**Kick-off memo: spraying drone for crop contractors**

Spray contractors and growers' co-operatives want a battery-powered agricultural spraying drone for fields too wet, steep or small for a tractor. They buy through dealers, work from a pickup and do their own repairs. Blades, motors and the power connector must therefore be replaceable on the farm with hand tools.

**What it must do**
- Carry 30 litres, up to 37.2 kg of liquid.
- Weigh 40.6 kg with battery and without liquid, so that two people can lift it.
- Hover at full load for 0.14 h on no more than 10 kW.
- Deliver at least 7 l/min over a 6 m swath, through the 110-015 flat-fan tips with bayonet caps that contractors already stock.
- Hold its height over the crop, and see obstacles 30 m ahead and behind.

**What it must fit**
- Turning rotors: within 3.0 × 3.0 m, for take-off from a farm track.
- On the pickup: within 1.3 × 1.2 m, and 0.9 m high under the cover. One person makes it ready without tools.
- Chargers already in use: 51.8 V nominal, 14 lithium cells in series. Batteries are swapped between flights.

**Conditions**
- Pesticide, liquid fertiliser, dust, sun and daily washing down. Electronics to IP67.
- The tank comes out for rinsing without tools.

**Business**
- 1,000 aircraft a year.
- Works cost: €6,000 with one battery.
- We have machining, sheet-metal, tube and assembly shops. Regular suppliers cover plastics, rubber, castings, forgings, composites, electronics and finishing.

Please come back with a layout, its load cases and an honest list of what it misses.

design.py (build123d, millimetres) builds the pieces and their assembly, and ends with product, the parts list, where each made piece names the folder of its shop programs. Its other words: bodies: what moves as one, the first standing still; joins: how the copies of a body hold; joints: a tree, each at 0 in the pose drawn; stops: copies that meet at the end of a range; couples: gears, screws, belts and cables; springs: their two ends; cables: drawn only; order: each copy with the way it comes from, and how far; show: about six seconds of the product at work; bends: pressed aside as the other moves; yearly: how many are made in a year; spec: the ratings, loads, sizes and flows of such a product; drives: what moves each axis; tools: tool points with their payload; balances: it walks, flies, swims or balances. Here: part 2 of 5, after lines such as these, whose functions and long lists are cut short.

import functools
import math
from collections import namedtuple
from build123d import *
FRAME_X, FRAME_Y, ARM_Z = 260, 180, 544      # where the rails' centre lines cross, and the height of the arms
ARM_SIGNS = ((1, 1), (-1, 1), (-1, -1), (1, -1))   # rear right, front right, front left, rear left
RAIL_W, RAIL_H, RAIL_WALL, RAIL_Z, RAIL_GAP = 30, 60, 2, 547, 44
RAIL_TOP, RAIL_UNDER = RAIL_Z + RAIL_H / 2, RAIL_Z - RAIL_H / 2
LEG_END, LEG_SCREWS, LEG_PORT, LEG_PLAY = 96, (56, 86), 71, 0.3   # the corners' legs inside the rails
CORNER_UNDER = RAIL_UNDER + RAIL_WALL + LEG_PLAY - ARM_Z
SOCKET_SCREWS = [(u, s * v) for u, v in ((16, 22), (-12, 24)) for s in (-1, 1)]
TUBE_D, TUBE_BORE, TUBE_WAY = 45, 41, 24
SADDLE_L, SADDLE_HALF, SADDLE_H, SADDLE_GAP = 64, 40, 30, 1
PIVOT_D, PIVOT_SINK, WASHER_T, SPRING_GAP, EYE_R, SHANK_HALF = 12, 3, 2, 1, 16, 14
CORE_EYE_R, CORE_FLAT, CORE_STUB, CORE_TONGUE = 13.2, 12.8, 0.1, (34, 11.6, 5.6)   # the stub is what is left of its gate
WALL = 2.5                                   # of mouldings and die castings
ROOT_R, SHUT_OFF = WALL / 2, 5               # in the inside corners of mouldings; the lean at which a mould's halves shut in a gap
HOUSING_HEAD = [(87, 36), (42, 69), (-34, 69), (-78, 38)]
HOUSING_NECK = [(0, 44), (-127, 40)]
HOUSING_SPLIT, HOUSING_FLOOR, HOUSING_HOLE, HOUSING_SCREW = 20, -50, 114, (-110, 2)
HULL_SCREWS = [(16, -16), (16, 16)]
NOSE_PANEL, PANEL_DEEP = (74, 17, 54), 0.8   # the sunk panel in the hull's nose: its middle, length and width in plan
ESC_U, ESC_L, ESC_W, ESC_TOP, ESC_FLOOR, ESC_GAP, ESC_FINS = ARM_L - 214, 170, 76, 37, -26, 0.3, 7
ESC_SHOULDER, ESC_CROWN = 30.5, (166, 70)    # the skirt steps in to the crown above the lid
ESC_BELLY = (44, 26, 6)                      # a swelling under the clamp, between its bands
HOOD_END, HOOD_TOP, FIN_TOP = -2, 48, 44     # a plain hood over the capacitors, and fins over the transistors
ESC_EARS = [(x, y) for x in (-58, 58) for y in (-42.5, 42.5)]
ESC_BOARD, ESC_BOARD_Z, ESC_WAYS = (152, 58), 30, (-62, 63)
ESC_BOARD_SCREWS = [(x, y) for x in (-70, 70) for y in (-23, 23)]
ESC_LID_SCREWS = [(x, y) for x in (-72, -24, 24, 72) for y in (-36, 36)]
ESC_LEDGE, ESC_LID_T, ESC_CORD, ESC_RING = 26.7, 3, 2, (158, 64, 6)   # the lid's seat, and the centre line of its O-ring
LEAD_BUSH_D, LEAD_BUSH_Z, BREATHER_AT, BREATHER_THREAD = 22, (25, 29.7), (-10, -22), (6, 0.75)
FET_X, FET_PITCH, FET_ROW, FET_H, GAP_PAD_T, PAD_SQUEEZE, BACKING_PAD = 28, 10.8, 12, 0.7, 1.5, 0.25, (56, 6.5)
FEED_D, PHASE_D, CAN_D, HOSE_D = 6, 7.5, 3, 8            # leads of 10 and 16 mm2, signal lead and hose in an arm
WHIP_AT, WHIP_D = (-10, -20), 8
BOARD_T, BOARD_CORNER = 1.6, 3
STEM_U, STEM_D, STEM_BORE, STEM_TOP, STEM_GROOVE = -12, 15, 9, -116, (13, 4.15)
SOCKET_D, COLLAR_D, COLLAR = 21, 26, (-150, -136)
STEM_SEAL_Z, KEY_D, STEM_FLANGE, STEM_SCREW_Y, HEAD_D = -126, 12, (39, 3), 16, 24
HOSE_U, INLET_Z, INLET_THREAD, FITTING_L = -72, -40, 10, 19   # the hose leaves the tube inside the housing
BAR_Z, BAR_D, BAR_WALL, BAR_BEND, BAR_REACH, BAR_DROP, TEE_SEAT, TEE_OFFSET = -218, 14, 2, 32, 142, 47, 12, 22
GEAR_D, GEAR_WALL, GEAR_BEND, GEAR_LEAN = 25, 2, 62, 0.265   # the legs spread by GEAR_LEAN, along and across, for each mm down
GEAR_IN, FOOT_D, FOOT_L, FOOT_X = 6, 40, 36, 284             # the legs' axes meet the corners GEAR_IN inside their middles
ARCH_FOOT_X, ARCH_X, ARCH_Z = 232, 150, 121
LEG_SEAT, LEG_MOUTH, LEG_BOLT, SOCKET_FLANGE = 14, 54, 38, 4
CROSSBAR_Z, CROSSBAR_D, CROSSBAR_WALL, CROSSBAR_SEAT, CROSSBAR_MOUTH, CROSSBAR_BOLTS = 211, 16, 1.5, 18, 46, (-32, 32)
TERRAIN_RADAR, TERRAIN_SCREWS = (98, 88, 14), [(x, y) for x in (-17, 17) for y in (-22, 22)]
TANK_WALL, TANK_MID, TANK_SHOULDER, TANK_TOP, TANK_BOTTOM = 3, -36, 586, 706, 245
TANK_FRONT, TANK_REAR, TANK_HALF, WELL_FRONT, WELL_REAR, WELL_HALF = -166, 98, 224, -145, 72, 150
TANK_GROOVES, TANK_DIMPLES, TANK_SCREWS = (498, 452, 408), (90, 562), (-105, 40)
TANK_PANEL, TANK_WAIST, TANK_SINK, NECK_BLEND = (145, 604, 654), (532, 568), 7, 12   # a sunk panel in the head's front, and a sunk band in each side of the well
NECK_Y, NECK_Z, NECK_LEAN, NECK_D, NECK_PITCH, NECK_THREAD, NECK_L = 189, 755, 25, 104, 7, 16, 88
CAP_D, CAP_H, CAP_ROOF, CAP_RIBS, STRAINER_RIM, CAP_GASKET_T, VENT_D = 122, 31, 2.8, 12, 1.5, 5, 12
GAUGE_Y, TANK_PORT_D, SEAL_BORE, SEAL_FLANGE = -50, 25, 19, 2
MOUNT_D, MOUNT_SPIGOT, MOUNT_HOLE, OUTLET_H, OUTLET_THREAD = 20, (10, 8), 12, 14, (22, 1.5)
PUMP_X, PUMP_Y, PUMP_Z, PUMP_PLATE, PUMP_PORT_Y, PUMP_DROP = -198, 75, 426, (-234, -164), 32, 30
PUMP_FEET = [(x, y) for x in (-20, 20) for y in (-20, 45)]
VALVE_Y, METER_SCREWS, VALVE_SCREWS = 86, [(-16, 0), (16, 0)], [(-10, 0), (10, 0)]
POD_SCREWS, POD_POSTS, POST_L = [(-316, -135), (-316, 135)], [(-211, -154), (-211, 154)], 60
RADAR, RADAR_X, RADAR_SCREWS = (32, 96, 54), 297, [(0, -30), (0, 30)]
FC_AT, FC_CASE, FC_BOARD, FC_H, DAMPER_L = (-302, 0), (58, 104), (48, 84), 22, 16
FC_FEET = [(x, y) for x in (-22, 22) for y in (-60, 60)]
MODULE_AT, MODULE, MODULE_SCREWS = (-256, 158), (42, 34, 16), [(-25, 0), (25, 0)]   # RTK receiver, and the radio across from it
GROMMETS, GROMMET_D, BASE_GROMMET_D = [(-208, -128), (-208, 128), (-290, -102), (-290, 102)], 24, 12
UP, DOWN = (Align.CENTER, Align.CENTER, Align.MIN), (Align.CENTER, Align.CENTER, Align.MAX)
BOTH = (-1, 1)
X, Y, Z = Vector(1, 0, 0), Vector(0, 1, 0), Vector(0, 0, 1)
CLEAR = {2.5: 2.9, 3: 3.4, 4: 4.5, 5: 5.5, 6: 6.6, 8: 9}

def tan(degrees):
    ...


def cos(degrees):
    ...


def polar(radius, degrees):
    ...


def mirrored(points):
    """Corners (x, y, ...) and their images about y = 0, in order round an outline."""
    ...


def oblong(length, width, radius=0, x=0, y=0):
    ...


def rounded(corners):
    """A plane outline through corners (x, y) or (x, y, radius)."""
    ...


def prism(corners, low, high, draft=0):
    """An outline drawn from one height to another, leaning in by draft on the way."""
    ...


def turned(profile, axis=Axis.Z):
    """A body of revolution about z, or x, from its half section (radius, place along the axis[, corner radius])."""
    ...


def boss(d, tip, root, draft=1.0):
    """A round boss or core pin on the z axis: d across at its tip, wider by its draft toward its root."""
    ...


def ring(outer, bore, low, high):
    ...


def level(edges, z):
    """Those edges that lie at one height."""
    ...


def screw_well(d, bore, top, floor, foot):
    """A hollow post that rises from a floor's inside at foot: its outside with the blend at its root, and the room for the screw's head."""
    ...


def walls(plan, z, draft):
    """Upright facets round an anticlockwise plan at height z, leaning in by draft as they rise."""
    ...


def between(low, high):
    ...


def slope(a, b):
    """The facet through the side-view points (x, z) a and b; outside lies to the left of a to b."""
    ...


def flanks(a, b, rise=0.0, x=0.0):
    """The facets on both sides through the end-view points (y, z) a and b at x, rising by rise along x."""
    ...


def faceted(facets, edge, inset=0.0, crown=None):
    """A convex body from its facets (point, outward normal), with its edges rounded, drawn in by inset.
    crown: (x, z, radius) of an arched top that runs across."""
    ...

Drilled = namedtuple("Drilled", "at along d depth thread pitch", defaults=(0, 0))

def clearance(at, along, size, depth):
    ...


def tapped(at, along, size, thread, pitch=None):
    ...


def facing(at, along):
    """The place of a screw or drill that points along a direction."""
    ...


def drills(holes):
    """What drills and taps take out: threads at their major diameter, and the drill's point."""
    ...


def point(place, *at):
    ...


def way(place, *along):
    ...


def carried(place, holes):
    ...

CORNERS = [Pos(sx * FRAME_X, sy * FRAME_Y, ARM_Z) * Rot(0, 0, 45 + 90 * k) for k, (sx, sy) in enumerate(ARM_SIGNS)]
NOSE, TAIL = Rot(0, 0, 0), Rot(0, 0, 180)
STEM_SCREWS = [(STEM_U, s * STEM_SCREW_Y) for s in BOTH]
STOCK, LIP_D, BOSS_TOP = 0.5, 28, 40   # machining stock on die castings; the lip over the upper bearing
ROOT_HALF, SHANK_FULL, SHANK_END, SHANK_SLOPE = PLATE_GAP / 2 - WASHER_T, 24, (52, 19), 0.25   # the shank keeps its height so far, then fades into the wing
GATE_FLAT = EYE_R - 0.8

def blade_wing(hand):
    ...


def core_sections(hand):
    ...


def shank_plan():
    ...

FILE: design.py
@functools.cache
def blade_outside(hand):
    """hand is 1 for a blade that turns anticlockwise from above. Eye, shank and wing are solid. The wing is thick inboard, with its mass well forward:
    wet and warm, it doesn't flutter below 3700 rpm."""
    with BuildPart() as part:
        with BuildSketch():
            add(shank_plan())
            split(bisect_by=Plane.YZ.offset(-GATE_FLAT))
        extrude(amount=ROOT_HALF, both=True, taper=1.5)
        for s in BOTH:
            split(bisect_by=Plane((SHANK_FULL, 0, s * ROOT_HALF), z_dir=(SHANK_SLOPE, 0, s)), keep=Keep.BOTTOM)
        add(blade_wing(hand))
        Hole(PIVOT_D / 2)
    return part.part


def core_body(hand, stub):
    with BuildPart() as body:
        with BuildSketch():
            Circle(CORE_EYE_R)
            add(rounded(mirrored([(*CORE_TONGUE[:2], 2), (0, CORE_TONGUE[1])])))
            split(bisect_by=Plane.YZ.offset(-CORE_FLAT - stub))
        extrude(amount=CORE_TONGUE[2] / 2, both=True, taper=1)
        add(Solid.make_loft(core_sections(hand), ruled=True))
    return body.part


def blade_core(hand, stub=0.0):
    """One shot doesn't pack so thick a blade, so this is moulded first. The second mould holds it by its eye, and by pins that draw back as it fills"""
    with BuildPart() as part:
        add(core_body(hand, stub))
        Hole(PIVOT_D / 2)
    return part.part


def blade(hand):
    with BuildPart() as part:
        add(blade_outside(hand))
        add(core_body(hand, CORE_STUB), mode=Mode.SUBTRACT)
    return part.part


def make_clockwise_core():
    return blade_core(-1)


def make_anticlockwise_core():
    return blade_core(1)


def make_clockwise_blade():
    return blade(-1)


def make_anticlockwise_blade():
    return blade(1)


# ======== Motor housing and controller
@functools.cache
def housing_body(upper, inset=0.0):
    head, neck = mirrored(HOUSING_HEAD), mirrored(HOUSING_NECK)
    with BuildPart() as body:
        if upper:
            add(faceted([*walls(head, HOUSING_SPLIT, 8), *between(0, SADDLE_H)], 6, inset))
            add(faceted([*walls(neck, HOUSING_SPLIT, 3), *between(0, SADDLE_H)], 6, inset))
        else:
            add(faceted([*walls(head, HOUSING_SPLIT, -3), *walls(head, 0, -27), *between(HOUSING_FLOOR, 40)], 6, inset))
            add(faceted([*walls(neck, HOUSING_SPLIT, -2), *flanks((40, -22), (26, HOUSING_FLOOR)), *between(HOUSING_FLOOR, 40)], 6, inset))
    return body.part


def tube_notch():
    """A gap for the arm tube in the hull's end wall, widening toward the parting."""
    half, top = TUBE_D / 2 + 1, HOUSING_SPLIT + 1
    with BuildPart() as gap:
        with BuildSketch(Plane.YZ.offset(HOUSING_NECK[1][0] - 5)):
            add(rounded([(half, -half, half - 3), (half + 2.5, top), (-half - 2.5, top), (-half, -half, half - 3)]))
        extrude(amount=11.5)
    return gap.part


HOUSING_SIDE = HOUSING_NECK[1][1] + 4 * (HOUSING_SCREW[0] - HOUSING_NECK[1][0]) / -HOUSING_NECK[1][0] - (HOUSING_SPLIT - HOUSING_SCREW[1]) * tan(2)
HOUSING_SCREW_WAYS = [Vector(4 / -HOUSING_NECK[1][0], -s, tan(2)).normalized() for s in BOTH]
HULL_HOLES = [clearance((HOUSING_SCREW[0], s * HOUSING_SIDE, HOUSING_SCREW[1]), along, 3, 4) for s, along in zip(BOTH, HOUSING_SCREW_WAYS)]
LID_INSERT = (4, 4, 1.5)   # across, long, and its flange
LID_HOLES = [Drilled(hole.at + hole.along * WALL, hole.along, LID_INSERT[0], 4) for hole in HULL_HOLES]
WELL_FLOOR = -SADDLE_H - WALL


def nose_panel():
    with BuildPart() as panel:
        add(prism(oblong(*NOSE_PANEL[1:], 5, NOSE_PANEL[0]), 0, HOUSING_FLOOR, -0.5))
        add(housing_body(False, PANEL_DEEP), mode=Mode.SUBTRACT)
    return panel.part


def housing_hull_moulding():
    with BuildPart() as part:
        add(housing_body(False))
        add(nose_panel(), mode=Mode.SUBTRACT)
        add(housing_body(False, WALL), mode=Mode.SUBTRACT)
        split(bisect_by=Plane.XY.offset(HOUSING_SPLIT), keep=Keep.BOTTOM)
        add(tube_notch(), mode=Mode.SUBTRACT)
        post, room = screw_well(13.5, 9, -SADDLE_H, WELL_FLOOR, HOUSING_FLOOR + WALL)
        with Locations(*HULL_SCREWS):
            add(post)
            add(room, mode=Mode.SUBTRACT)
            Hole(CLEAR[4] / 2)
        with Locations((STEM_U, 0, HOUSING_FLOOR)):
            Cylinder(COLLAR_D / 2 + 0.5, 4 * WALL, mode=Mode.SUBTRACT)
    return part.part


def make_housing_hull():
    with BuildPart() as part:
        add(housing_hull_moulding())
        add(drills(HULL_HOLES), mode=Mode.SUBTRACT)
    return part.part


def housing_lid_moulding():
    with BuildPart() as part:
        add(housing_body(True))
        add(housing_body(True, WALL), mode=Mode.SUBTRACT)
        split(bisect_by=Plane.XY.offset(HOUSING_SPLIT))
        add(prism(oblong(14, 34, 0, HOUSING_NECK[1][0]), HOUSING_SPLIT - 1, TUBE_D / 2 + 1, 5), mode=Mode.SUBTRACT)
        with Locations((0, 0, SADDLE_H)):
            Cylinder(HOUSING_HOLE / 2, 4 * WALL, mode=Mode.SUBTRACT)
        with BuildPart():   # tabs that lie against the hull's walls
            for s in BOTH:
                add(prism(oblong(14, 6.4, 0, HOUSING_SCREW[0], s * (HOUSING_SIDE - 2)), SADDLE_H - 1.5, HOUSING_SCREW[1] - 6, 0.5))
            add(housing_body(False, WALL), mode=Mode.INTERSECT)
    return part.part


def make_housing_lid():
    with BuildPart() as part:
        add(housing_lid_moulding())
        add(drills(LID_HOLES), mode=Mode.SUBTRACT)
    return part.part


def make_lid_insert():
    """Knurled; its flange bears on the back of the lid's tab."""
    d, length, flange = LID_INSERT
    return turned([(1.5, 0), (d / 2, 0), (d / 2, flange - length), (2.75, flange - length), (2.75, -length), (1.5, -length)])


ESC_PLAN, CROWN_PLAN = ([corner[:2] for corner in oblong(*size)] for size in ((ESC_L, ESC_W), ESC_CROWN))
HOOD_PLAN = [(min(x, HOOD_END), y) for x, y in CROWN_PLAN]
ESC_EAR_H, ESC_ROOM, ESC_LID, LID_EAR_D = 7, [size + 1.4 for size in ESC_BOARD], [size + 4.8 for size in ESC_RING[:2]], 6
PAD_FITTED, GAP_PAD = (1 - PAD_SQUEEZE) * GAP_PAD_T, (6 * FET_PITCH, 9)
PAD_SEAT, BACKING_SEAT, ESC_LID_Z = ESC_BOARD_Z + BOARD_T + FET_H + PAD_FITTED, ESC_BOARD_Z - PAD_FITTED, ESC_LEDGE - ESC_LID_T
ESC_CASE_HOLES = [*[tapped((*at, ESC_GAP), Z, 4, ESC_EAR_H + 2) for at in ESC_EARS], *[tapped((*at, ESC_BOARD_Z + BOARD_T), Z, 3, 7.5) for at in ESC_BOARD_SCREWS],
                  *[tapped((*at, ESC_LEDGE), Z, 3, 6.5) for at in ESC_LID_SCREWS]]


@functools.cache
def controller_body(upper, inset=0.0):
    with BuildPart() as body:
        if upper:
            add([faceted([*walls(plan, 0, 2), *between(-20, top)], 5, inset) for plan, top in ((CROWN_PLAN, ESC_TOP), (HOOD_PLAN, HOOD_TOP))])
        else:
            add(faceted([*walls(ESC_PLAN, 0, -2), *flanks((ESC_W / 2, -18), (30, ESC_FLOOR)), *between(ESC_FLOOR, 20)], 4, inset))
            for x in sorted({x for x, _ in ESC_EARS}):   # bands round the tube
                add(faceted([*walls([c[:2] for c in oblong(20, 60, 0, x)], -10, -8), *between(ESC_FLOOR - 8, 0)], 4, inset))
                fillet(body.edges(Select.NEW), ROOT_R + inset)
            add(faceted([*walls([c[:2] for c in oblong(*ESC_BELLY[:2])], ESC_FLOOR, -20), *between(ESC_FLOOR - ESC_BELLY[2], 0)], 4, inset))
            fillet(body.edges(Select.NEW), ROOT_R + inset)
    return body.part


@functools.cache
def controller_outside():
    """Crown and hood, on a skirt with a column for each of the lid's screws."""
    with BuildPart() as body:
        add(controller_body(True))
        add(faceted([*walls(ESC_PLAN, 0, 2), *between(-20, ESC_SHOULDER)], 3))
        with Locations(*ESC_LID_SCREWS):
            add(turned([(0, -1), (6.3, -1), (5.5, ESC_SHOULDER - 1.5, 1), (3.6, ESC_SHOULDER + 0.5), (3.3, ESC_TOP - 0.5, 1), (0, ESC_TOP - 0.5)]))
    return body.part


def ears(places, low, high, reach, draft=2):
    """Round-ended lugs on the two long sides of a case."""
    return [prism(oblong(11, 11 + reach, 5, x, y - math.copysign(reach / 2, y)), low, high, draft) for x, y in places]


def hood_panel():
    return prism(oblong(56, 44, 4, (HOOD_END - ESC_L / 2) / 2), HOOD_TOP - PANEL_DEEP, HOOD_TOP + 1, -10)


def controller_case_casting():
    """A die casting: two ribs under its fins take the transistors' heat, and the lid is screwed to a ledge all round."""
    with BuildPart() as part:
        add(controller_outside())
        add(ears(ESC_EARS, ESC_GAP, ESC_GAP + ESC_EAR_H, 5))
        with BuildPart(mode=Mode.SUBTRACT):
            add(prism(oblong(*ESC_ROOM, 3.7), ESC_LEDGE, HOOD_TOP, 2))
            add(controller_body(True, WALL), mode=Mode.INTERSECT)
        add(prism(oblong(*[size + 0.8 for size in ESC_LID], 2), ESC_LEDGE, -1, -2), mode=Mode.SUBTRACT)
        with Locations(*ESC_LID_SCREWS):
            add(boss(LID_EAR_D + 0.8, ESC_LEDGE, -1, 1.5), mode=Mode.SUBTRACT)
        split(bisect_by=Plane.XY.offset(ESC_GAP))
        Cylinder(TUBE_D / 2, 2 * ESC_L, rotation=(0, 90, 0), mode=Mode.SUBTRACT)
        add(hood_panel(), mode=Mode.SUBTRACT)
        with GridLocations(1, 8, 1, ESC_FINS):
            add(prism(oblong(69, 2.6, 0.8, FET_X + 1), ESC_TOP - 1, FIN_TOP, 2.5))
        add([prism(oblong(*GAP_PAD, 1, FET_X, s * FET_ROW), PAD_SEAT, ESC_TOP - 1, -3) for s in BOTH])
        for x, y in ESC_BOARD_SCREWS:
            top = FIN_TOP if x > HOOD_END else HOOD_TOP - 1.5
            add(Pos(x, y) * turned([(0, ESC_BOARD_Z + BOARD_T), (3.1, ESC_BOARD_Z + BOARD_T), (3.4, ESC_TOP - 1 if x > HOOD_END else top - 0.5), (3.1, top), (0, top)]))
    return part.part


def make_controller_case():
    with BuildPart() as part:
        add(controller_case_casting())
        add(drills(ESC_CASE_HOLES), mode=Mode.SUBTRACT)
    return part.part


CLAMP_EAR_H = 4


def make_controller_clamp():
    """Its hole takes the whip antenna on a front arm, and drains on a rear one."""
    with BuildPart() as part:
        add(controller_body(False))
        add(ears(ESC_EARS, -ESC_GAP, -ESC_GAP - CLAMP_EAR_H, 5))
        fillet(level(part.edges(Select.NEW), -ESC_GAP - CLAMP_EAR_H), 0.8 * ROOT_R)
        add(controller_body(False, WALL), mode=Mode.SUBTRACT)
        split(bisect_by=Plane.XY.offset(-ESC_GAP), keep=Keep.BOTTOM)
        Cylinder(TUBE_D / 2, 2 * ESC_L, rotation=(0, 90, 0), mode=Mode.SUBTRACT)
        with Locations(*ESC_EARS):
            Hole(CLEAR[4] / 2)
        with Locations(WHIP_AT):
            Hole(WHIP_D / 2)
    return part.part


def bare_board(size, screws):
    with BuildPart() as part:
        with BuildSketch():
            RectangleRounded(*size, BOARD_CORNER)
            with Locations(*screws):
                Circle(1.6, mode=Mode.SUBTRACT)
        extrude(amount=BOARD_T)
    return part.part


MOTOR_PADS = {"plus": (ESC_WAYS[0] + 2, 4.5), "minus": (ESC_WAYS[0] + 2, -4.5), "signal": (ESC_WAYS[0] - 5.5, 0)}
PHASE_PADS = [(ESC_WAYS[1] + x, y) for x, y in (polar(5.2, 180 + 120 * n) for n in range(3))]
FEED_HOLE, PHASE_HOLE = 4.4, 5.6


def make_motor_board():
    with BuildPart() as part:
        add(bare_board(ESC_BOARD, ESC_BOARD_SCREWS))
        for places, d in (((MOTOR_PADS["plus"], MOTOR_PADS["minus"]), FEED_HOLE), (PHASE_PADS, PHASE_HOLE)):
            with Locations(*places):
                Hole(d / 2)
    return part.part


def make_thermal_pad():
    """Stuck to a rib of the case; it insulates the transistors' cans, which press it in by a quarter."""
    return plate(rounded(oblong(*GAP_PAD, 1)), [], -GAP_PAD_T, GAP_PAD_T)


def make_backing_pad():
    """On a rib of the lid, behind a row of transistors. As large as their cans together, it pushes back as hard as the thermal pad, so the board stays flat"""
    return plate(rounded(oblong(*BACKING_PAD, 2.5)), [], 0, GAP_PAD_T)


GROOVE_W, GROOVE_DEEP, LID_FIELD, LID_RIB, BREATHER_BOSS = 1.3 * ESC_CORD, 0.75 * ESC_CORD, ESC_LEDGE - 0.5, 19, ESC_LEDGE + 1
BREATHER_HOLE = tapped((*BREATHER_AT, ESC_LID_Z), Z, BREATHER_THREAD[0], BREATHER_BOSS - ESC_LID_Z + 2, BREATHER_THREAD[1])


def ring_line(by=0.0):
    """The O-ring's centre line, moved outward by so much."""
    return oblong(*[size + 2 * by for size in ESC_RING[:2]], ESC_RING[2] + by)


def controller_lid_casting():
    """Drawn metal to metal on the case's ledge, it shuts the board's room off from the wet half below"""
    with BuildPart() as part:
        add(prism(ring_line(0.5), ESC_LID_Z, LID_RIB, 3))
        add(prism(ring_line(-2.2), ESC_LID_Z, LID_RIB - 1, -3), mode=Mode.SUBTRACT)
        Cylinder(TUBE_D / 2 + 0.5, 2 * ESC_L, rotation=(0, 90, 0), mode=Mode.SUBTRACT)
        add(prism(oblong(*ESC_LID, 4), ESC_LID_Z, ESC_LEDGE, 2))
        add([prism(oblong(LID_EAR_D, 2 * LID_EAR_D, 2.9, x, y - math.copysign(LID_EAR_D / 2, y)), ESC_LID_Z, ESC_LEDGE, 2) for x, y in ESC_LID_SCREWS])
        with BuildPart(mode=Mode.SUBTRACT):
            add(prism(ring_line(GROOVE_W / 2 - 0.05), ESC_LEDGE - GROOVE_DEEP, ESC_LEDGE + 1, -3))
            add(prism(ring_line(0.05 - GROOVE_W / 2), ESC_LEDGE - GROOVE_DEEP, ESC_LEDGE + 1, 3), mode=Mode.SUBTRACT)
        add(prism(ring_line(-GROOVE_W), LID_FIELD, ESC_LEDGE + 1, -5), mode=Mode.SUBTRACT)
        add([prism(oblong(*BACKING_PAD, 2.5, FET_X, s * FET_ROW), BACKING_SEAT, LID_FIELD - 1, -3) for s in BOTH])
        with Locations(*[(x, 0) for x in ESC_WAYS]):
            add(boss(LEAD_BUSH_D + 3, BACKING_SEAT, LID_FIELD - 1, 3))
            add(boss(LEAD_BUSH_D - 0.2, LEAD_BUSH_Z[0], ESC_BOARD_Z, 2.5), mode=Mode.SUBTRACT)
            add(boss(LEAD_BUSH_D - 2.6, ESC_LID_Z - 1, ESC_BOARD_Z, 3), mode=Mode.SUBTRACT)
        with Locations(BREATHER_AT):
            add(boss(10, BREATHER_BOSS, LID_FIELD - 1, 5))
        with Locations(*ESC_LID_SCREWS):
            add(boss(CLEAR[3] - 0.1, ESC_LID_Z - 1, ESC_LEDGE + 1, 2.5), mode=Mode.SUBTRACT)
    return part.part


def make_controller_lid():
    with BuildPart() as part:
        add(controller_lid_casting())
        add(drills([BREATHER_HOLE]), mode=Mode.SUBTRACT)
    return part.part


def make_controller_seal():
    """An O-ring as it lies in the lid's groove, where it is squeezed by a quarter."""
    with BuildPart() as part:
        with BuildSketch(Plane.XZ):
            with Locations((ESC_RING[0] / 2, 0)):
                Circle(ESC_CORD / 2)
        sweep(path=rounded(ring_line()).outer_wire())
    return part.part


def lead_bush(x, leads):
    """Shut in between its cup in the lid and the board. It is 0.3 tight in the cup, and 0.25 on each lead"""
    return plate(Circle(LEAD_BUSH_D / 2 + 0.3, mode=Mode.PRIVATE), [((u - x, v), d - 0.5) for (u, v), d in leads], LEAD_BUSH_Z[0], LEAD_BUSH_Z[1] - LEAD_BUSH_Z[0])


def make_feed_bush():
    return lead_bush(ESC_WAYS[0], zip(MOTOR_PADS.values(), (FEED_D, FEED_D, CAN_D)))


def make_phase_bush():
    return lead_bush(ESC_WAYS[1], [(at, PHASE_D) for at in PHASE_PADS])


BREATHER_L = 4.5


def make_breather():
    """Screwed into the lid on its sealing ring: its membrane lets the board's room breathe, and keeps water out"""
    with BuildPart() as part:
        with BuildSketch():
            RegularPolygon(5, 6, major_radius=False)
        extrude(amount=-BREATHER_L)
        Cylinder(BREATHER_THREAD[0] / 2, BREATHER_L, align=UP)
        with Locations((0, 0, -2)):
            Cylinder(1.5, 2 * BREATHER_L, align=UP, mode=Mode.SUBTRACT)
    return part.part


PUSH_IN = [(WHIP_D / 2 - 1, WALL + 4), (WHIP_D / 2 + 0.7, WALL + 0.6), (WHIP_D / 2 + 0.7, WALL), (WHIP_D / 2, WALL), (WHIP_D / 2, 0), (6, 0)]   # a barbed rubber foot


def make_whip_antenna():
    return turned([(0, WALL + 4), *PUSH_IN, (6, -5), (3.2, -9), (2.6, -82, 2), (0, -82)])


# ======== Spray branch
STEM_SEAT_D, STEM_SEAL_D, STEM_SEAL_W, KEY_TOP = STEM_D + 0.1, STEM_D + 2.4, 2, -TUBE_BORE / 2 + 1
STEM_FLANGE_Z, HEAD_END, KEY_R = -SADDLE_H - STEM_FLANGE[1], INLET_Z - 7, KEY_D / 2 - 0.03
SOCKET_UPPER = [(KEY_R - 0.5, KEY_TOP), (KEY_R, KEY_TOP - 0.5), (KEY_R, -SADDLE_H), (STEM_FLANGE[0] / 2, -SADDLE_H), (STEM_FLANGE[0] / 2, STEM_FLANGE_Z), (HEAD_D / 2, STEM_FLANGE_Z),
                (HEAD_D / 2, HEAD_END), (SOCKET_D / 2, HEAD_END - 1.5), (SOCKET_D / 2, COLLAR[1] + 2.5), (COLLAR_D / 2, COLLAR[1])]
SOCKET_LOWER = [(COLLAR_D / 2, COLLAR[0] + 0.6), (COLLAR_D / 2 - 0.6, COLLAR[0]), (STEM_SEAT_D / 2 + 0.6, COLLAR[0]), (STEM_SEAT_D / 2, COLLAR[0] + 1),
                (STEM_SEAT_D / 2, STEM_SEAL_Z - STEM_SEAL_W / 2), (STEM_SEAL_D / 2, STEM_SEAL_Z - STEM_SEAL_W / 2), (STEM_SEAL_D / 2, STEM_SEAL_Z + STEM_SEAL_W / 2),
                (STEM_SEAT_D / 2, STEM_SEAL_Z + STEM_SEAL_W / 2), (STEM_SEAT_D / 2, STEM_TOP)]
SOCKET_WAY = Drilled(Vector(0, 0, STEM_TOP), Z, 12, INLET_Z + 5.5 - STEM_TOP)
COLLAR_HOLES = [tapped((0, s * COLLAR_D / 2, sum(COLLAR) / 2), -s * Y, 4, 7.5) for s in BOTH]
INLET_HOLE = tapped((-HEAD_D / 2, 0, INLET_Z), X, INLET_THREAD, 10, 1)
STEM_SOCKET_HOLES = [*COLLAR_HOLES, INLET_HOLE, *[clearance((0, y, -SADDLE_H), -Z, 4, STEM_FLANGE[1] + 0.5) for _, y in STEM_SCREWS]]


def make_stem_socket():
    """Flanged to the lower saddle: its nose keys saddle and arm tube together, and its head takes the hose."""
    with BuildPart() as part:
        add(turned([(0, KEY_TOP), *SOCKET_UPPER, *SOCKET_LOWER, (0, STEM_TOP)]))
        add(drills([SOCKET_WAY, *STEM_SOCKET_HOLES]), mode=Mode.SUBTRACT)
    return part.part


FITTING_STUD = 5.5


def make_hose_fitting():
    """A straight push-in fitting for 8 mm tube, with sealant on its thread; a leak here runs out of the housing, not into the arm."""
    with BuildPart() as part:
        add(turned([(0, -FITTING_STUD), (INLET_THREAD / 2, -FITTING_STUD), (INLET_THREAD / 2, 0), (6, 0), (6, FITTING_L, 0.5), (0, FITTING_L)]))
        Hole(2.5)
    return part.part


STEM_SEAT = 14
STEM_L = STEM_TOP - BAR_Z - STEM_SEAT
STEM_LEAD = [(STEM_D / 2, STEM_L - 2), (STEM_D / 2 - 0.7, STEM_L)]   # eases it through the seal
GROOVE_Z = [sum(COLLAR) / 2 - BAR_Z - STEM_SEAT + s * STEM_GROOVE[1] / 2 for s in BOTH]


def make_stem():
    """The collar screws stand in its groove, so that neither pressure nor shaking draws it out."""
    groove = [(STEM_D / 2, GROOVE_Z[0]), *[(STEM_GROOVE[0] / 2, z) for z in GROOVE_Z], (STEM_D / 2, GROOVE_Z[1])]
    return turned([(STEM_BORE / 2, 0), (STEM_D / 2, 0), *groove, *STEM_LEAD, (STEM_BORE / 2, STEM_L)])


TEE_HALF, TEE_RISER, TEE_NOSE, TEE_R = 32, 42, 42, 10.6
TEE_BAR_PIN = [(0, 0), (5.6, 0), (5.75, TEE_SEAT), (BAR_D / 2 + 0.03, TEE_SEAT), (BAR_D / 2 + 0.21, TEE_HALF), (0, TEE_HALF)]
TEE_STEM_PIN = [(0, 0), (5.4, 0), (5.55, STEM_SEAT), (STEM_D / 2 + 0.03, STEM_SEAT), (STEM_D / 2 + 0.28, TEE_RISER), (0, TEE_RISER)]
TEE_SIDE_PIN = [(0, 4), (2.9, 4), (3.25, TEE_NOSE), (0, TEE_NOSE)]
TEE_HOLE = tapped((TEE_NOSE, 0, 0), -X, 8, 17.5)


def spray_tee_moulding():
    with BuildPart() as part:
        Cylinder(TEE_R, 2 * TEE_HALF, rotation=(90, 0, 0))
        add(boss(2 * TEE_R - 1.1, TEE_RISER, 0, 0.7))
        fillet(part.edges(Select.NEW), ROOT_R)
        add(turned([(0, 0), (8, 0), (8, TEE_NOSE), (0, TEE_NOSE)], Axis.X))
        fillet(part.edges(Select.NEW), ROOT_R)
        with Locations((TEE_OFFSET, 0)):
            add(boss(BAR_D - 0.12, -BAR_DROP, 0, 0.55))
            fillet(part.edges(Select.NEW), ROOT_R)
            add(boss(6.4, -1, -BAR_DROP, 0.6), mode=Mode.SUBTRACT)
        add(turned(TEE_STEM_PIN), mode=Mode.SUBTRACT)
        add([Rot(0, 0, 90 * s) * turned(TEE_BAR_PIN, Axis.X) for s in BOTH], mode=Mode.SUBTRACT)
        add(turned(TEE_SIDE_PIN, Axis.X), mode=Mode.SUBTRACT)
    return part.part


def make_spray_tee():
    """Takes the stem and two bars, and feeds the middle nozzle; a screw, set in sealant, plugs the cross passage."""
    with BuildPart() as part:
        add(spray_tee_moulding())
        add(drills([TEE_HOLE]), mode=Mode.SUBTRACT)
    return part.part


def bent_tube(corners, radius, d, wall):
    with BuildPart() as part:
        with BuildLine() as path:
            FilletPolyline(*corners, radius=radius)
        with BuildSketch(Plane(corners[0], z_dir=Vector(corners[1]) - Vector(corners[0]))):
            Circle(d / 2)
            Circle(d / 2 - wall, mode=Mode.SUBTRACT)
        sweep(path=path.wire())
    return part.part


BAR_PATH = [(0, TEE_SEAT, 0), (0, BAR_REACH, 0), (0, BAR_REACH, -BAR_DROP)]


def make_spray_bar():
    return bent_tube(BAR_PATH, BAR_BEND, BAR_D, BAR_WALL)


NOZZLE_END, NOZZLE_TIP = -42, -56


def make_nozzle_body():
    """Push-fit inlet, diaphragm check valve at the side, and a strainer in its bayonet end."""
    with BuildPart() as part:
        add(turned([(0, 12), (9.5, 12, 1), (9.5, -2), (7.5, -5), (7.5, -26), (9.5, -28), (9.5, NOZZLE_END), (0, NOZZLE_END)]))
        with Locations((0, 0, -16)):
            add(turned([(0, 0), (9, 0), (9, 12), (13, 13), (13, 26, 2), (8, 27), (8, 31, 1), (0, 31)], Axis.X))
        Cylinder(BAR_D / 2 - 0.045, 12, align=UP, mode=Mode.SUBTRACT)
        Hole(3)
    return part.part


def make_nozzle_cap():
    with BuildPart() as part:
        add(turned([(9.5, -33), (13.5, -33, 1), (13.5, NOZZLE_END - 2, 2), (9, NOZZLE_END - 8), (5.5, NOZZLE_END - 8), (5.5, NOZZLE_END - 3), (9.5, NOZZLE_END - 3)]))
        with Locations(*[(0, s * 15, -39) for s in BOTH]):
            Box(4, 6, 10)
    return part.part


def make_nozzle_tip():
    return turned([(2.5, NOZZLE_END), (7.5, NOZZLE_END), (7.5, NOZZLE_END - 3), (5.5, NOZZLE_END - 3), (5.5, NOZZLE_TIP + 3), (3.5, NOZZLE_TIP), (0.55, NOZZLE_TIP),
                   (0.55, NOZZLE_TIP + 2), (2.5, NOZZLE_TIP + 4)])


# ======== Landing gear
GEAR_TOP = ARM_Z + CORNER_UNDER
LEG_TILT = math.degrees(math.atan(GEAR_LEAN * math.sqrt(2)))
ON_CORNER = Pos(-GEAR_IN * math.sqrt(2), 0) * Rot(0, -LEG_TILT, 0)   # a leg's own z runs up its axis
LEGS = [corner * Pos(0, 0, CORNER_UNDER) * ON_CORNER for corner in CORNERS]
LOOPS = [side * Plane((0, GEAR_IN - FRAME_Y, GEAR_TOP), x_dir=X, z_dir=(0, -1, GEAR_LEAN)).location for side in (NOSE, TAIL)]


def on_leg_at(z, sx=1, sy=1):
    out = GEAR_LEAN * (GEAR_TOP - z) - GEAR_IN
    return Vector(sx * (FRAME_X + out), sy * (FRAME_Y + out), z)


CROSSBAR_ENDS = [Plane(on_leg_at(CROSSBAR_Z, sx, sy), x_dir=(-sx * GEAR_LEAN, 0, 1), z_dir=-sy * Y).location for sx, sy in ARM_SIGNS]
SADDLE_LEAN = Rot(0, -math.degrees(math.atan(GEAR_LEAN / math.hypot(1, GEAR_LEAN))), 0)
CROSSBAR_L = 2 * (on_leg_at(CROSSBAR_Z).Y - CROSSBAR_SEAT)
LOOP_TOP_Z = GEAR_TOP - LEG_SEAT * cos(LEG_TILT)
LOOP_HALF = [(on_leg_at(LOOP_TOP_Z).X, LOOP_TOP_Z), (on_leg_at(FOOT_D / 2).X, FOOT_D / 2), (ARCH_FOOT_X, FOOT_D / 2), (ARCH_X, ARCH_Z)]
LOOP_PATH = [(s * x, (z - GEAR_TOP) * math.hypot(1, GEAR_LEAN), 0) for s, half in ((-1, LOOP_HALF), (1, LOOP_HALF[::-1])) for x, z in half]
SOCKET_R = 16
LEG_BOLT_HOLE = clearance((SOCKET_R, 0, -LEG_BOLT), -X, 5, 2 * SOCKET_R + 2)
CROSSBAR_END_HOLES = carried(SADDLE_LEAN, [clearance((x, 0, SOCKET_R), -Z, 4, 6) for x in CROSSBAR_BOLTS])
LOOP_HOLES = carried(LOOPS[0].inverse(), [hole for k in (2, 3) for hole in (
    *carried(LEGS[k], [clearance((GEAR_D / 2, 0, -LEG_BOLT), -X, 5, GEAR_D + 2)]),
    *carried(CROSSBAR_ENDS[k] * SADDLE_LEAN, [clearance((x, 0, GEAR_D / 2), -Z, 4, GEAR_D + 2) for x in CROSSBAR_BOLTS]))])


def make_landing_loop():
    """Two legs and an arched skid, bent in one plane."""
    with BuildPart() as part:
        add(bent_tube(LOOP_PATH, GEAR_BEND, GEAR_D, GEAR_WALL))
        add(drills(LOOP_HOLES), mode=Mode.SUBTRACT)
    return part.part


FLANGE_PLANE = ON_CORNER.inverse()
SOCKET_HOLES = carried(FLANGE_PLANE, [clearance((*at, 0), -Z, 5, SOCKET_FLANGE + 1) for at in SOCKET_SCREWS])
LEG_SEAT_D = GEAR_D + 0.25

def leg_socket_casting():
    with BuildPart() as part:
        add(prism(oblong(50, 61, 7, 6), 20, -20, 1.5))
        split(bisect_by=Plane(FLANGE_PLANE).offset(-SOCKET_FLANGE))
        add(boss(2 * SOCKET_R - 0.8, -LEG_MOUTH, 20, 0.7))
        split(bisect_by=Plane(FLANGE_PLANE), keep=Keep.BOTTOM)
        add(boss(LEG_SEAT_D - 2.4, -LEG_SEAT - STOCK, -LEG_MOUTH, 1.4), mode=Mode.SUBTRACT)
        add(turned([(0, -LEG_SEAT - 1), (10, -LEG_SEAT - 1), (10.2, -LEG_SEAT + 3), (12.4, -LEG_SEAT + 3), (13.6, 20), (0, 20)]), mode=Mode.SUBTRACT)
    return part.part


def make_leg_socket():
    with BuildPart() as part:
        add(leg_socket_casting())
        with Locations((0, 0, -LEG_SEAT)):
            Cylinder(LEG_SEAT_D / 2, LEG_MOUTH, align=DOWN, mode=Mode.SUBTRACT)
        add(drills([*SOCKET_HOLES, LEG_BOLT_HOLE]), mode=Mode.SUBTRACT)
    return part.part


def make_crossbar():
    return ring(CROSSBAR_D, CROSSBAR_D - 2 * CROSSBAR_WALL, -CROSSBAR_L / 2, CROSSBAR_L / 2)


SADDLE_RIM = 4


def crossbar_end_moulding():
    """A saddle on the leg, with a socket for the crossbar."""
    with BuildPart() as part:
        with BuildSketch(Plane(SADDLE_LEAN * Plane.YZ.location)):
            add(rounded([(15.2, SADDLE_RIM), (15.17, SADDLE_RIM + 1.6), (12.6, 10.6, 6), (5.6, SOCKET_R, 3), (-5.6, SOCKET_R, 3), (-12.6, 10.6, 6), (-15.17, SADDLE_RIM + 1.6), (-15.2, SADDLE_RIM)]))
        extrude(amount=60, both=True)
        add(prism(oblong(82, 40, 0, -3), -15, 35, 2), mode=Mode.INTERSECT)
        add(boss(CROSSBAR_D + 5, CROSSBAR_MOUTH, 7, 0.7))
        add(SADDLE_LEAN * turned([(0, -70), (GEAR_D / 2, -70), (GEAR_D / 2, 70), (0, 70)], Axis.X), mode=Mode.SUBTRACT)
        add(turned([(0, 0), (6.3, 0), (6.5, CROSSBAR_SEAT), (CROSSBAR_D / 2 + 0.03, CROSSBAR_SEAT), (CROSSBAR_D / 2 + 0.28, CROSSBAR_MOUTH), (0, CROSSBAR_MOUTH)]), mode=Mode.SUBTRACT)
    return part.part


def make_crossbar_end():
    with BuildPart() as part:
        add(crossbar_end_moulding())
        add(drills(CROSSBAR_END_HOLES), mode=Mode.SUBTRACT)
    return part.part


def make_foot():
    return turned([(GEAR_D / 2 - 0.35, -FOOT_L / 2), (FOOT_D / 2 - 3, -FOOT_L / 2, 1), (FOOT_D / 2, -FOOT_L / 2 + 5, 3), (FOOT_D / 2, FOOT_L / 2 - 5, 3), (FOOT_D / 2 - 3, FOOT_L / 2, 1), (GEAR_D / 2 - 0.35, FOOT_L / 2)])


STRAP_GAP, STRAP_T, STRAP_L = 0.4, 3, 60


def make_radar_strap():
    """Draws the terrain radar up against the crossbar."""
    r, low, foot = CROSSBAR_D / 2, STRAP_GAP - CROSSBAR_D / 2, CROSSBAR_D / 2 + STRAP_T + 0.2
    with BuildPart() as part:
        with BuildSketch(Plane.XZ):
            Circle(r + STRAP_T)
            add(rounded([(r + STRAP_T, 0), (-r - STRAP_T, 0), (-foot, low + STRAP_T, STRAP_T / 2), (-30, low + STRAP_T), (-30, low), (30, low), (30, low + STRAP_T), (foot, low + STRAP_T, STRAP_T / 2)]))
            Circle(r, mode=Mode.SUBTRACT)
            add(rounded([(r, 0), (-r, 0), (-r - 0.3, -2 * r), (r + 0.3, -2 * r)]), mode=Mode.SUBTRACT)
        extrude(amount=STRAP_L, both=True)
        add(prism(oblong(46, STRAP_L, 5), low, 2 * r, 1), mode=Mode.INTERSECT)
        with Locations(*TERRAIN_SCREWS):
            Hole(CLEAR[3] / 2)
    return part.part


LEAD_D = 3.5   # of the radars' leads


def cable_tie(d):
    """Drawn tight round a tube, and a radar's lead on its x side."""
    def band(grow):
        (x, y), reach = polar(1, math.degrees(math.acos((d - LEAD_D) / (d + LEAD_D)))), (d + LEAD_D) / 2
        with BuildSketch() as outline:
            Circle(d / 2 + grow)
            with Locations((reach, 0)):
                Circle(LEAD_D / 2 + grow)
            add(rounded(mirrored([(reach + (LEAD_D / 2 + grow) * x, (LEAD_D / 2 + grow) * y), ((d / 2 + grow) * x, (d / 2 + grow) * y)])))
        return outline.sketch

    with BuildPart() as part:
        extrude(band(1), 1.8, both=True)
        extrude(band(0), 1.8, both=True, mode=Mode.SUBTRACT)
    return part.part


def unit_case(size, radius, holes=(), align=UP):
    """The outside of a bought unit."""
    with BuildPart() as part:
        Box(*size, align=align)
        fillet(part.edges().filter_by(Axis.Z), radius)
        chamfer(part.edges().filter_by(Plane.XY), min(1.5, radius / 3))
        if holes:
            add(drills(holes), mode=Mode.SUBTRACT)
    return part.part


TERRAIN_HOLES = [tapped((*at, 0), -Z, 3, 8) for at in TERRAIN_SCREWS]


def make_terrain_radar():
    return unit_case(TERRAIN_RADAR, 9, TERRAIN_HOLES, DOWN)


# ======== Tank and pumps
NECK = Pos(TANK_MID, NECK_Y, NECK_Z) * Rot(-NECK_LEAN, 0, 0)
MOUTH_D, RIM_STOCK = 88, 0.6   # the rim is moulded high and faced, which takes the parting line off the gasket's seat
TANK_MOUNTS = [(x, s * FRAME_Y) for x in TANK_SCREWS for s in BOTH]
TANK_HOLES = [Drilled(Vector(TANK_MID, GAUGE_Y, TANK_TOP), -Z, TANK_PORT_D, 6), Drilled(Vector(TANK_MID, 0, TANK_BOTTOM), Z, TANK_PORT_D, 6),
              Drilled(point(NECK, 0, 0, RIM_STOCK), way(NECK, 0, 0, -1), MOUTH_D, 6)]


def octagon(front, rear, half, corner):
    return mirrored([(rear, half - corner), (rear - corner, half), (front + corner, half), (front, half - corner)])


@functools.cache
def tank_body(inset=0.0):
    """A wide head that rests on the rails, a well that drops through the frame, and a leaning neck."""
    head = [*walls(octagon(TANK_FRONT, TANK_REAR, TANK_HALF, 20), 0, 0), *between(TANK_SHOULDER, TANK_TOP), *flanks((178, TANK_TOP), (TANK_HALF, 680)),
            slope((TANK_FRONT, 670), (-114, TANK_TOP)), slope((52, TANK_TOP), (TANK_REAR, 668))]
    well = [*walls(octagon(WELL_FRONT, WELL_REAR, WELL_HALF, 16), 0, 0), *between(TANK_BOTTOM, TANK_SHOULDER + 30), *flanks((WELL_HALF, 285), (45, TANK_BOTTOM)),
            slope((-85, TANK_BOTTOM), (WELL_FRONT, 272)), slope((WELL_REAR, 272), (12, TANK_BOTTOM))]
    with BuildPart() as body:
        add(faceted(head, 12, inset))
        add(faceted(well, 12, inset))
        shoulder = body.edges().filter_by_position(Axis.Z, TANK_SHOULDER + inset - 0.1, TANK_SHOULDER + inset + 0.1)
        fillet([edge for edge in shoulder if WELL_FRONT - 1 < edge.center().X < WELL_REAR + 1 and abs(edge.center().Y) < WELL_HALF + 1], 5 + inset)
        add(NECK * turned([(0, RIM_STOCK - inset), (NECK_D / 2 - inset, RIM_STOCK - inset, 0.8 * inset), (NECK_D / 2 - inset, 52 - NECK_L), (NECK_D / 2 + 8 - inset, -NECK_L), (0, -NECK_L)]))
        fillet([edge for edge in body.edges(Select.NEW) if point(NECK.inverse(), *edge.center()).Z > 1 - NECK_L], NECK_BLEND + inset)
        for z in TANK_GROOVES:   # they run out at both ends, along the mould's pull
            for s in BOTH:
                with BuildSketch(Plane.YZ.offset(TANK_MID)):
                    with Locations((s * (WELL_HALF + 10), z)):
                        Circle(16 + inset)
                extrude(amount=WELL_REAR - WELL_FRONT, both=True, mode=Mode.SUBTRACT)
        (low, high), (half, under, over), floor = TANK_WAIST, TANK_PANEL, WELL_HALF - TANK_SINK
        for s in BOTH:
            add(faceted([((0, s * floor, 0), (0, -s, 0)), ((0, s * floor, high), (0, -s, 1)), ((0, s * floor, low), (0, -s, -1)), ((0, s * (WELL_HALF + 5), 0), (0, s, 0))], 5, -inset), mode=Mode.SUBTRACT)
        rim = [((TANK_FRONT, y, z), (0.6, *out)) for y, z, out in ((half, 0, (1, 0)), (-half, 0, (-1, 0)), (0, over, (0, 1)), (0, under, (0, -1)))]
        add(faceted([*rim, ((TANK_FRONT + TANK_SINK, 0, 0), (1, 0, 0)), ((TANK_FRONT - 20, 0, 0), (-1, 0, 0))], 6, -inset), mode=Mode.SUBTRACT)
        with Locations(*[(WELL_FRONT - 10, s * TANK_DIMPLES[0], TANK_DIMPLES[1]) for s in BOTH]):
            Sphere(14 + inset, rotation=(0, 0, 180), mode=Mode.SUBTRACT)
    return body.part


def helical(section, start, turn):
    """A right-handed ridge on the neck's thread, from one angle through another; the section (radius, height) is that at angle 0."""
    with BuildPart() as ridge:
        with BuildLine() as path:
            Helix(NECK_PITCH, NECK_PITCH * turn / 360, NECK_D / 2)
        with BuildSketch(Plane.XZ):
            add(rounded(section))
        sweep(path=path.wire(), is_frenet=True)
    return Pos(0, 0, NECK_PITCH * start / 360 - NECK_THREAD) * Rot(0, 0, start) * ridge.part


RIDGE_H, RIDGE_FLANK = 2.5, 0.4
NECK_RIDGE = [(NECK_D / 2 + out, s * (1.7 - RIDGE_FLANK * out)) for out, s in ((-0.5, -1), (RIDGE_H, -1), (RIDGE_H, 1), (-0.5, 1))]


def tank_outside():
    with BuildPart() as part:
        add(tank_body())
        add(NECK * helical(NECK_RIDGE, 0, 540))
    return part.part


def tank_moulding():
    with BuildPart() as part:
        add(tank_outside())
        add(tank_body(TANK_WALL), mode=Mode.SUBTRACT)
    return part.part


def make_tank():
    with BuildPart() as part:
        add(tank_moulding())
        add(drills(TANK_HOLES), mode=Mode.SUBTRACT)
        add(NECK * boss(NECK_D + 2, 0, 2 * RIM_STOCK, 0), mode=Mode.SUBTRACT)
    return part.part


CAP_SEAT, GASKET_D, GASKET_BORE = 0.72 * CAP_GASKET_T, NECK_D + 4, NECK_D - 10
CAP_BORE, CAP_RIM, CAP_SPIGOT, CAP_LUGS, LUG_ARC = NECK_D + 2 * RIDGE_H + 1, CAP_SEAT + CAP_ROOF - CAP_H, GASKET_BORE + 0.5, (20, 140, 260), 20
CAP_LUG = [(NECK_D / 2 + out, RIDGE_FLANK * out - 1.72 - under) for out, under in ((0.5, 0), (4, 0), (4, 4.6), (0.5, 2.6))]


def cap_window(start):
    """The way of the blade that forms a lug's upper flank. It leans 3 degrees where it shuts on the core, and less along the cap's wall."""
    low = NECK_PITCH * start / 360 - NECK_THREAD - 2
    with BuildPart() as core:
        with BuildSketch(Plane.XY.offset(low)):
            Circle(CAP_BORE / 2 + 0.18)
            Circle(NECK_D / 2 + 0.45, mode=Mode.SUBTRACT)
            add(rounded([(0, 0), polar(CAP_D, start - 0.3), polar(CAP_D, start + LUG_ARC + 0.3)]), mode=Mode.INTERSECT)
        extrude(amount=CAP_SEAT + 4 - low, taper=-3)
        add(boss(CAP_BORE + 0.36, low, CAP_SEAT + 4, 0.7), mode=Mode.INTERSECT)
    return core.part


def make_tank_cap():
    """Three lugs run on the neck's thread"""
    r = CAP_BORE / 2
    with BuildPart() as part:
        add(turned([(VENT_D / 2, CAP_SEAT), (VENT_D / 2, CAP_SEAT + CAP_ROOF), (r + 2.8, CAP_SEAT + CAP_ROOF, 1.5), (r + 3.3, CAP_RIM), (r + 0.3, CAP_RIM), (r, CAP_SEAT)]))
        add(ring(CAP_SPIGOT, CAP_SPIGOT - 4, STRAINER_RIM + 0.3, CAP_SEAT))
        with PolarLocations(CAP_D / 2 - 2.5, CAP_RIBS):
            add(prism(oblong(5, 3.4, 1.2), CAP_RIM, CAP_SEAT, 1))
        add([cap_window(start) for start in CAP_LUGS], mode=Mode.SUBTRACT)
        add([helical(CAP_LUG, start, LUG_ARC) for start in CAP_LUGS])
    return part.part


def make_cap_gasket():
    """Closed-cell EPDM sponge, stretched on the cap's spigot. The neck's rim squeezes it by 28%: about 150 N, or 4 N m on the cap"""
    return ring(GASKET_D, GASKET_BORE, 0, CAP_GASKET_T)


def make_cap_vent():
    return turned([(1.5, -4), (VENT_D / 2 - 1, -4), (VENT_D / 2 + 0.7, -0.6), (VENT_D / 2 + 0.7, 0), (VENT_D / 2, 0), (VENT_D / 2, CAP_ROOF), (10, CAP_ROOF), (10, 9, 2), (1.5, 9)])


def make_filler_strainer():
    """A mesh basket that hangs in the neck by its rim, inside the gasket and under the cap's spigot."""
    r, rim = MOUTH_D / 2, GASKET_BORE / 2 - 0.5
    return turned([(r - 1.7, STRAINER_RIM), (rim, STRAINER_RIM), (rim, 0), (r - 0.2, 0), (r - 0.2, -TANK_WALL), (r - 9, -80), (12, -80), (12, -79), (r - 10, -79), (r - 1.7, -TANK_WALL)])


def make_level_gauge():
    """A sealed probe with a float; its head sits on the tank."""
    low, r = TANK_BOTTOM + 22 - TANK_TOP, SEAL_BORE / 2
    return turned([(0, 27), (5, 27), (5, 26), (30, 26, 3), (30, 14), (28, 13), (28, 10), (30, 9), (30, SEAL_FLANGE), (r, SEAL_FLANGE), (r, -12), (5, -14), (5, low + 46),
                   (r - 0.6, low + 44), (r - 0.6, low + 6), (5, low + 4), (5, low), (0, low)])


def make_tank_seal():
    """A rubber bush with a lip inside the tank; what is pushed through it spreads it."""
    r, bore = TANK_PORT_D / 2, SEAL_BORE / 2 - 0.4
    return turned([(bore, SEAL_FLANGE), (r + 4, SEAL_FLANGE), (r + 4, 0), (r, 0), (r, -TANK_WALL), (r + 1.2, -TANK_WALL), (r - 1, -TANK_WALL - 4), (bore, -TANK_WALL - 4)])


OUTLET_BORE, OUTLET_SEAL, FILTER_NOSE = 19, 2, 11


def make_tank_outlet():
    """Spin-welded into the tank's lowest point; an O-ring lies in the mouth of its thread."""
    r, gland = OUTLET_THREAD[0] / 2, 0.8 * OUTLET_SEAL - OUTLET_H
    return turned([(OUTLET_BORE / 2, TANK_WALL), (TANK_PORT_D / 2, TANK_WALL), (TANK_PORT_D / 2, 0), (22, 0), (22, -4), (17, -5), (17, -OUTLET_H),
                   (r + 1.25 * OUTLET_SEAL, -OUTLET_H), (r + 1.25 * OUTLET_SEAL, gland), (r, gland), (r, -1), (OUTLET_BORE / 2, -1)])


FILTER_PORTS = [(-44, s * 13, -18) for s in BOTH]


def make_outlet_filter():
    """Its two couplings shut when their hoses are pulled off; the cock under the bowl drains the tank, and the bowl unscrews for cleaning."""
    r = OUTLET_THREAD[0] / 2
    with BuildPart() as part:
        add(turned([(0, FILTER_NOSE), (r, FILTER_NOSE), (r, 0), (30, 0, 2), (30, -28), (26, -30), (24, -46, 5), (7, -46), (7, -58), (0, -58)]))
        with Locations((0, 0, -53)):
            Box(30, 4, 8)
        for x, y, z in FILTER_PORTS:
            with Locations((x / 2, y, z)):
                Cylinder(8, -x, rotation=(0, 90, 0))
        add(turned([(0, FILTER_NOSE), (7.5, FILTER_NOSE), (7.5, -4), (21, -6), (21, -41), (0, -41)]), mode=Mode.SUBTRACT)
        add(drills([Drilled(Vector(at), X, 7, 34) for at in FILTER_PORTS]), mode=Mode.SUBTRACT)
    return part.part


MOUNT_H, MOUNT_THREAD, TANK_SCREW_L = TANK_SHOULDER - RAIL_TOP, 13, RAIL_H
TANK_SPACER = (10, 5.3, RAIL_H - MOUNT_SPIGOT[1])


def make_tank_boss():
    """Spin-welded under the tank's shoulder, which stays unpierced; its spigot finds a hole in the rail."""
    r, end = MOUNT_SPIGOT[0] / 2, -MOUNT_SPIGOT[1]
    return turned([(2.5, end), (r - 1, end), (r, end + 2), (r, 0), (MOUNT_D / 2, 0), (MOUNT_D / 2, MOUNT_H), (0, MOUNT_H), (0, end + MOUNT_THREAD), (2.5, end + MOUNT_THREAD)])


def make_tank_screw():
    """A star knob under the rail: the tank comes out for rinsing without tools."""
    with BuildPart() as part:
        add(turned([(0, -TANK_SCREW_L), (2, -TANK_SCREW_L), (2.5, 0.5 - TANK_SCREW_L), (2.5, 0), (9, 0), (9, 6), (12.5, 8), (12.5, 15, 2), (0, 15)]))
        with PolarLocations(15, 6):
            Cylinder(4.5, 20, align=UP, mode=Mode.SUBTRACT)
    return part.part


def make_tank_spacer():
    """On the knob's screw, inside the rail: the knob tightens on the boss, and doesn't crush the rail"""
    return ring(*TANK_SPACER[:2], 0, TANK_SPACER[2])


def make_tank_pad():
    """Firm sponge rubber, squeezed by a quarter: it spreads the full tank's weight along a rail"""
    return plate(rounded(oblong(216, RAIL_W, 3, TANK_MID)), [((x, 0), MOUNT_D + 1) for x in TANK_SCREWS], 0, MOUNT_H / 0.75)


SHELF_T, SHELF_BEND, SHELF_LIP, SHELF_HALF, SHELF_WAIST, SHELF_EAR = 2, 2, 18, FRAME_Y + 13, 138, -204
SHELF_Z = RAIL_UNDER - SHELF_T
PUMP_FOOT = SHELF_Z - PUMP_DROP   # the pumps hang on posts, which leaves room for the clips of their outlet hoses
PUMPS = [Pos(PUMP_X, s * PUMP_Y, PUMP_FOOT) * Rot(0, 0, 90 - 90 * s) for s in BOTH]
VALVES = [Pos(PUMP_X, s * VALVE_Y, RAIL_UNDER) * Rot(0, 0, 90 - 90 * s) for s in BOTH]
METER = Pos(PUMP_X, 0, RAIL_UNDER)
SHELF_SCREWS = [(LEG_PORT - FRAME_X, s * FRAME_Y) for s in BOTH]
SHELF_HOLES = [*[(at, CLEAR[5]) for at in SHELF_SCREWS], *[((PUMP_X, s * PUMP_PORT_Y), 14) for s in BOTH],
               *[(tuple(point(place, *at))[:2], CLEAR[4]) for places, screws in ((PUMPS, PUMP_FEET), (VALVES, VALVE_SCREWS), ([METER], METER_SCREWS)) for place in places for at in screws]]


def shelf_outline(rear):
    return mirrored([(rear, SHELF_HALF), (SHELF_EAR, SHELF_HALF, 5), (SHELF_EAR, SHELF_WAIST, 5), (PUMP_PLATE[0], SHELF_WAIST, 5)])


def make_pump_shelf():
    """Spans the side rails under the pod; a lip along its back stiffens it."""
    fold = PUMP_PLATE[1] - SHELF_BEND - SHELF_T
    with BuildPart() as part:
        with BuildSketch(Plane.XY.offset(SHELF_Z)):
            add(rounded(shelf_outline(fold)))
            for at, d in SHELF_HOLES:
                with Locations(at):
                    Circle(d / 2, mode=Mode.SUBTRACT)
        extrude(amount=SHELF_T)
        with BuildSketch(Plane.XZ):
            add(rounded([(fold - 1, RAIL_UNDER), (PUMP_PLATE[1], RAIL_UNDER, SHELF_BEND + SHELF_T), (PUMP_PLATE[1], RAIL_UNDER - SHELF_LIP), (PUMP_PLATE[1] - SHELF_T, RAIL_UNDER - SHELF_LIP),
                         (PUMP_PLATE[1] - SHELF_T, SHELF_Z, SHELF_BEND), (fold - 1, SHELF_Z)]))
        extrude(amount=SHELF_HALF, both=True)
    return part.part


PUMP_AXIS = Pos(0, 0, PUMP_Z - PUMP_FOOT) * Rot(0, 0, 90)   # its own x runs along the shaft, outboard
PUMP_PORT, PUMP_SPAN = PUMP_PORT_Y - PUMP_Y, 95
PUMP_HOLES = [tapped((*at, 0), -Z, 4, 9) for at in PUMP_FEET]


def make_pump():
    """Diaphragm head, brushless motor, foot and rubber mounts: 140 x 95 x 70, with ports of 10.5 and 6.5."""
    axis = PUMP_Z - PUMP_FOOT
    with BuildPart() as part:
        add(PUMP_AXIS * turned([(0, -70), (32, -70, 4), (32, -14), (26, -12), (26, -6), (30, -4), (30, 70, 4), (0, 70)], Axis.X))
        add(prism(oblong(70, 46, 8, 0, PUMP_PORT), axis - 33, axis + 33))
        add(prism(oblong(54, 80, 7, 0, 12.5), -16, -12))
        add(prism(oblong(24, 50, 3, 0, 20), axis + 20, -15))
        with Locations(*PUMP_FEET):
            Cylinder(6, 12, align=DOWN)
        with Locations((0, PUMP_PORT, axis)):
            Cylinder(3.25, PUMP_SPAN / 2, align=UP)
            Cylinder(5.25, PUMP_SPAN / 2, align=DOWN)
        add(PUMP_AXIS * turned([(0, -30), (4.03, -30), (4.03, 4), (17.5, 4), (17.5, 52), (4.03, 52), (4.03, 71), (0, 71)], Axis.X), mode=Mode.SUBTRACT)
        add(drills(PUMP_HOLES), mode=Mode.SUBTRACT)
    return part.part


def make_pump_rotor():
    return turned([(0, -29.9), (4, -29.9), (4, 5), (17, 5), (17, 51), (4, 51), (4, 69.5), (0, 69.5)], Axis.X)


METER_SIZE, VALVE_SIZE, VALVE_TOP, HOSE_Z = (46, 92, 34), (40, 30, 28), 52, 537
METER_HOLES, VALVE_HOLES = ([tapped((*at, 0), Z, 4, 8) for at in screws] for screws in (METER_SCREWS, VALVE_SCREWS))
NIPPLE_IN = 12
NIPPLE_FROM, NIPPLE_TO = METER_SIZE[1] / 2 - NIPPLE_IN, VALVE_Y - VALVE_SIZE[1] / 2 + NIPPLE_IN


def make_valve_nipple():
    """A double stem between the push-in ports of meter and valve."""
    return ring(HOSE_D, HOSE_D - 2, NIPPLE_FROM, NIPPLE_TO)


def push_in_port(mouth, inward):
    return facing((0, mouth, HOSE_Z - RAIL_UNDER), inward) * Cylinder(HOSE_D / 2 - 0.04, NIPPLE_IN, align=DOWN, mode=Mode.PRIVATE)


def make_flow_meter():
    with BuildPart() as part:
        add(unit_case(METER_SIZE, 6, METER_HOLES))
        add([push_in_port(s * METER_SIZE[1] / 2, -s * Y) for s in BOTH], mode=Mode.SUBTRACT)
    return part.part


def make_valve():
    with BuildPart() as part:
        add(unit_case(VALVE_SIZE, 4, VALVE_HOLES))
        add(turned([(0, VALVE_SIZE[2] - 1), (12, VALVE_SIZE[2] - 1), (12, VALVE_TOP, 2), (0, VALVE_TOP)]))
        add(push_in_port(-VALVE_SIZE[1] / 2, Y), mode=Mode.SUBTRACT)
    return part.part


# ======== Pod
def plate(outline, holes, low, thick):
    """A flat sheet with round holes ((x, y), diameter)."""
    with BuildPart() as part:
        with BuildSketch(Plane.XY.offset(low)):
            add(outline)
            for at, d in holes:
                with Locations(at):
                    Circle(d / 2, mode=Mode.SUBTRACT)
        extrude(amount=thick)
    return part.part


def around(centre, offsets):
    return [(centre[0] + x, centre[1] + y) for x, y in offsets]


def grown(plan, by, radius):
    """A cover's plan at its rim, with round corners, made larger by so much."""
    with BuildSketch() as outline:
        add(rounded([(x, y, radius) for x, y in mirrored(plan)]))
        offset(amount=by)
    return outline.sketch


def deck_screws(sx):
    return [(sx * x, s * y) for x, y in ((FRAME_X, FRAME_Y - LEG_PORT), (FRAME_X - LEG_PORT, FRAME_Y)) for s in BOTH]


POD_EDGE, STANDOFF_D, INSERT_D, INSERT_L, INSERT_BOSS, MODULE_EAR = 8, 4.2, 5, 6, 9.5, 2.5
MODULES = [(MODULE_AT[0], s * MODULE_AT[1]) for s in BOTH]
DECK_NUTS = [*around(FC_AT, FC_FEET), *around(MODULES[0], MODULE_SCREWS), *around(MODULES[1], MODULE_SCREWS)]
FRONT_DECK_HOLES = [*[(at, CLEAR[5]) for at in deck_screws(-1)], *[(at, CLEAR[4]) for at in (*POD_SCREWS, *POD_POSTS, *around((-RADAR_X, 0), RADAR_SCREWS))],
                    *[(at, GROMMET_D) for at in GROMMETS]]
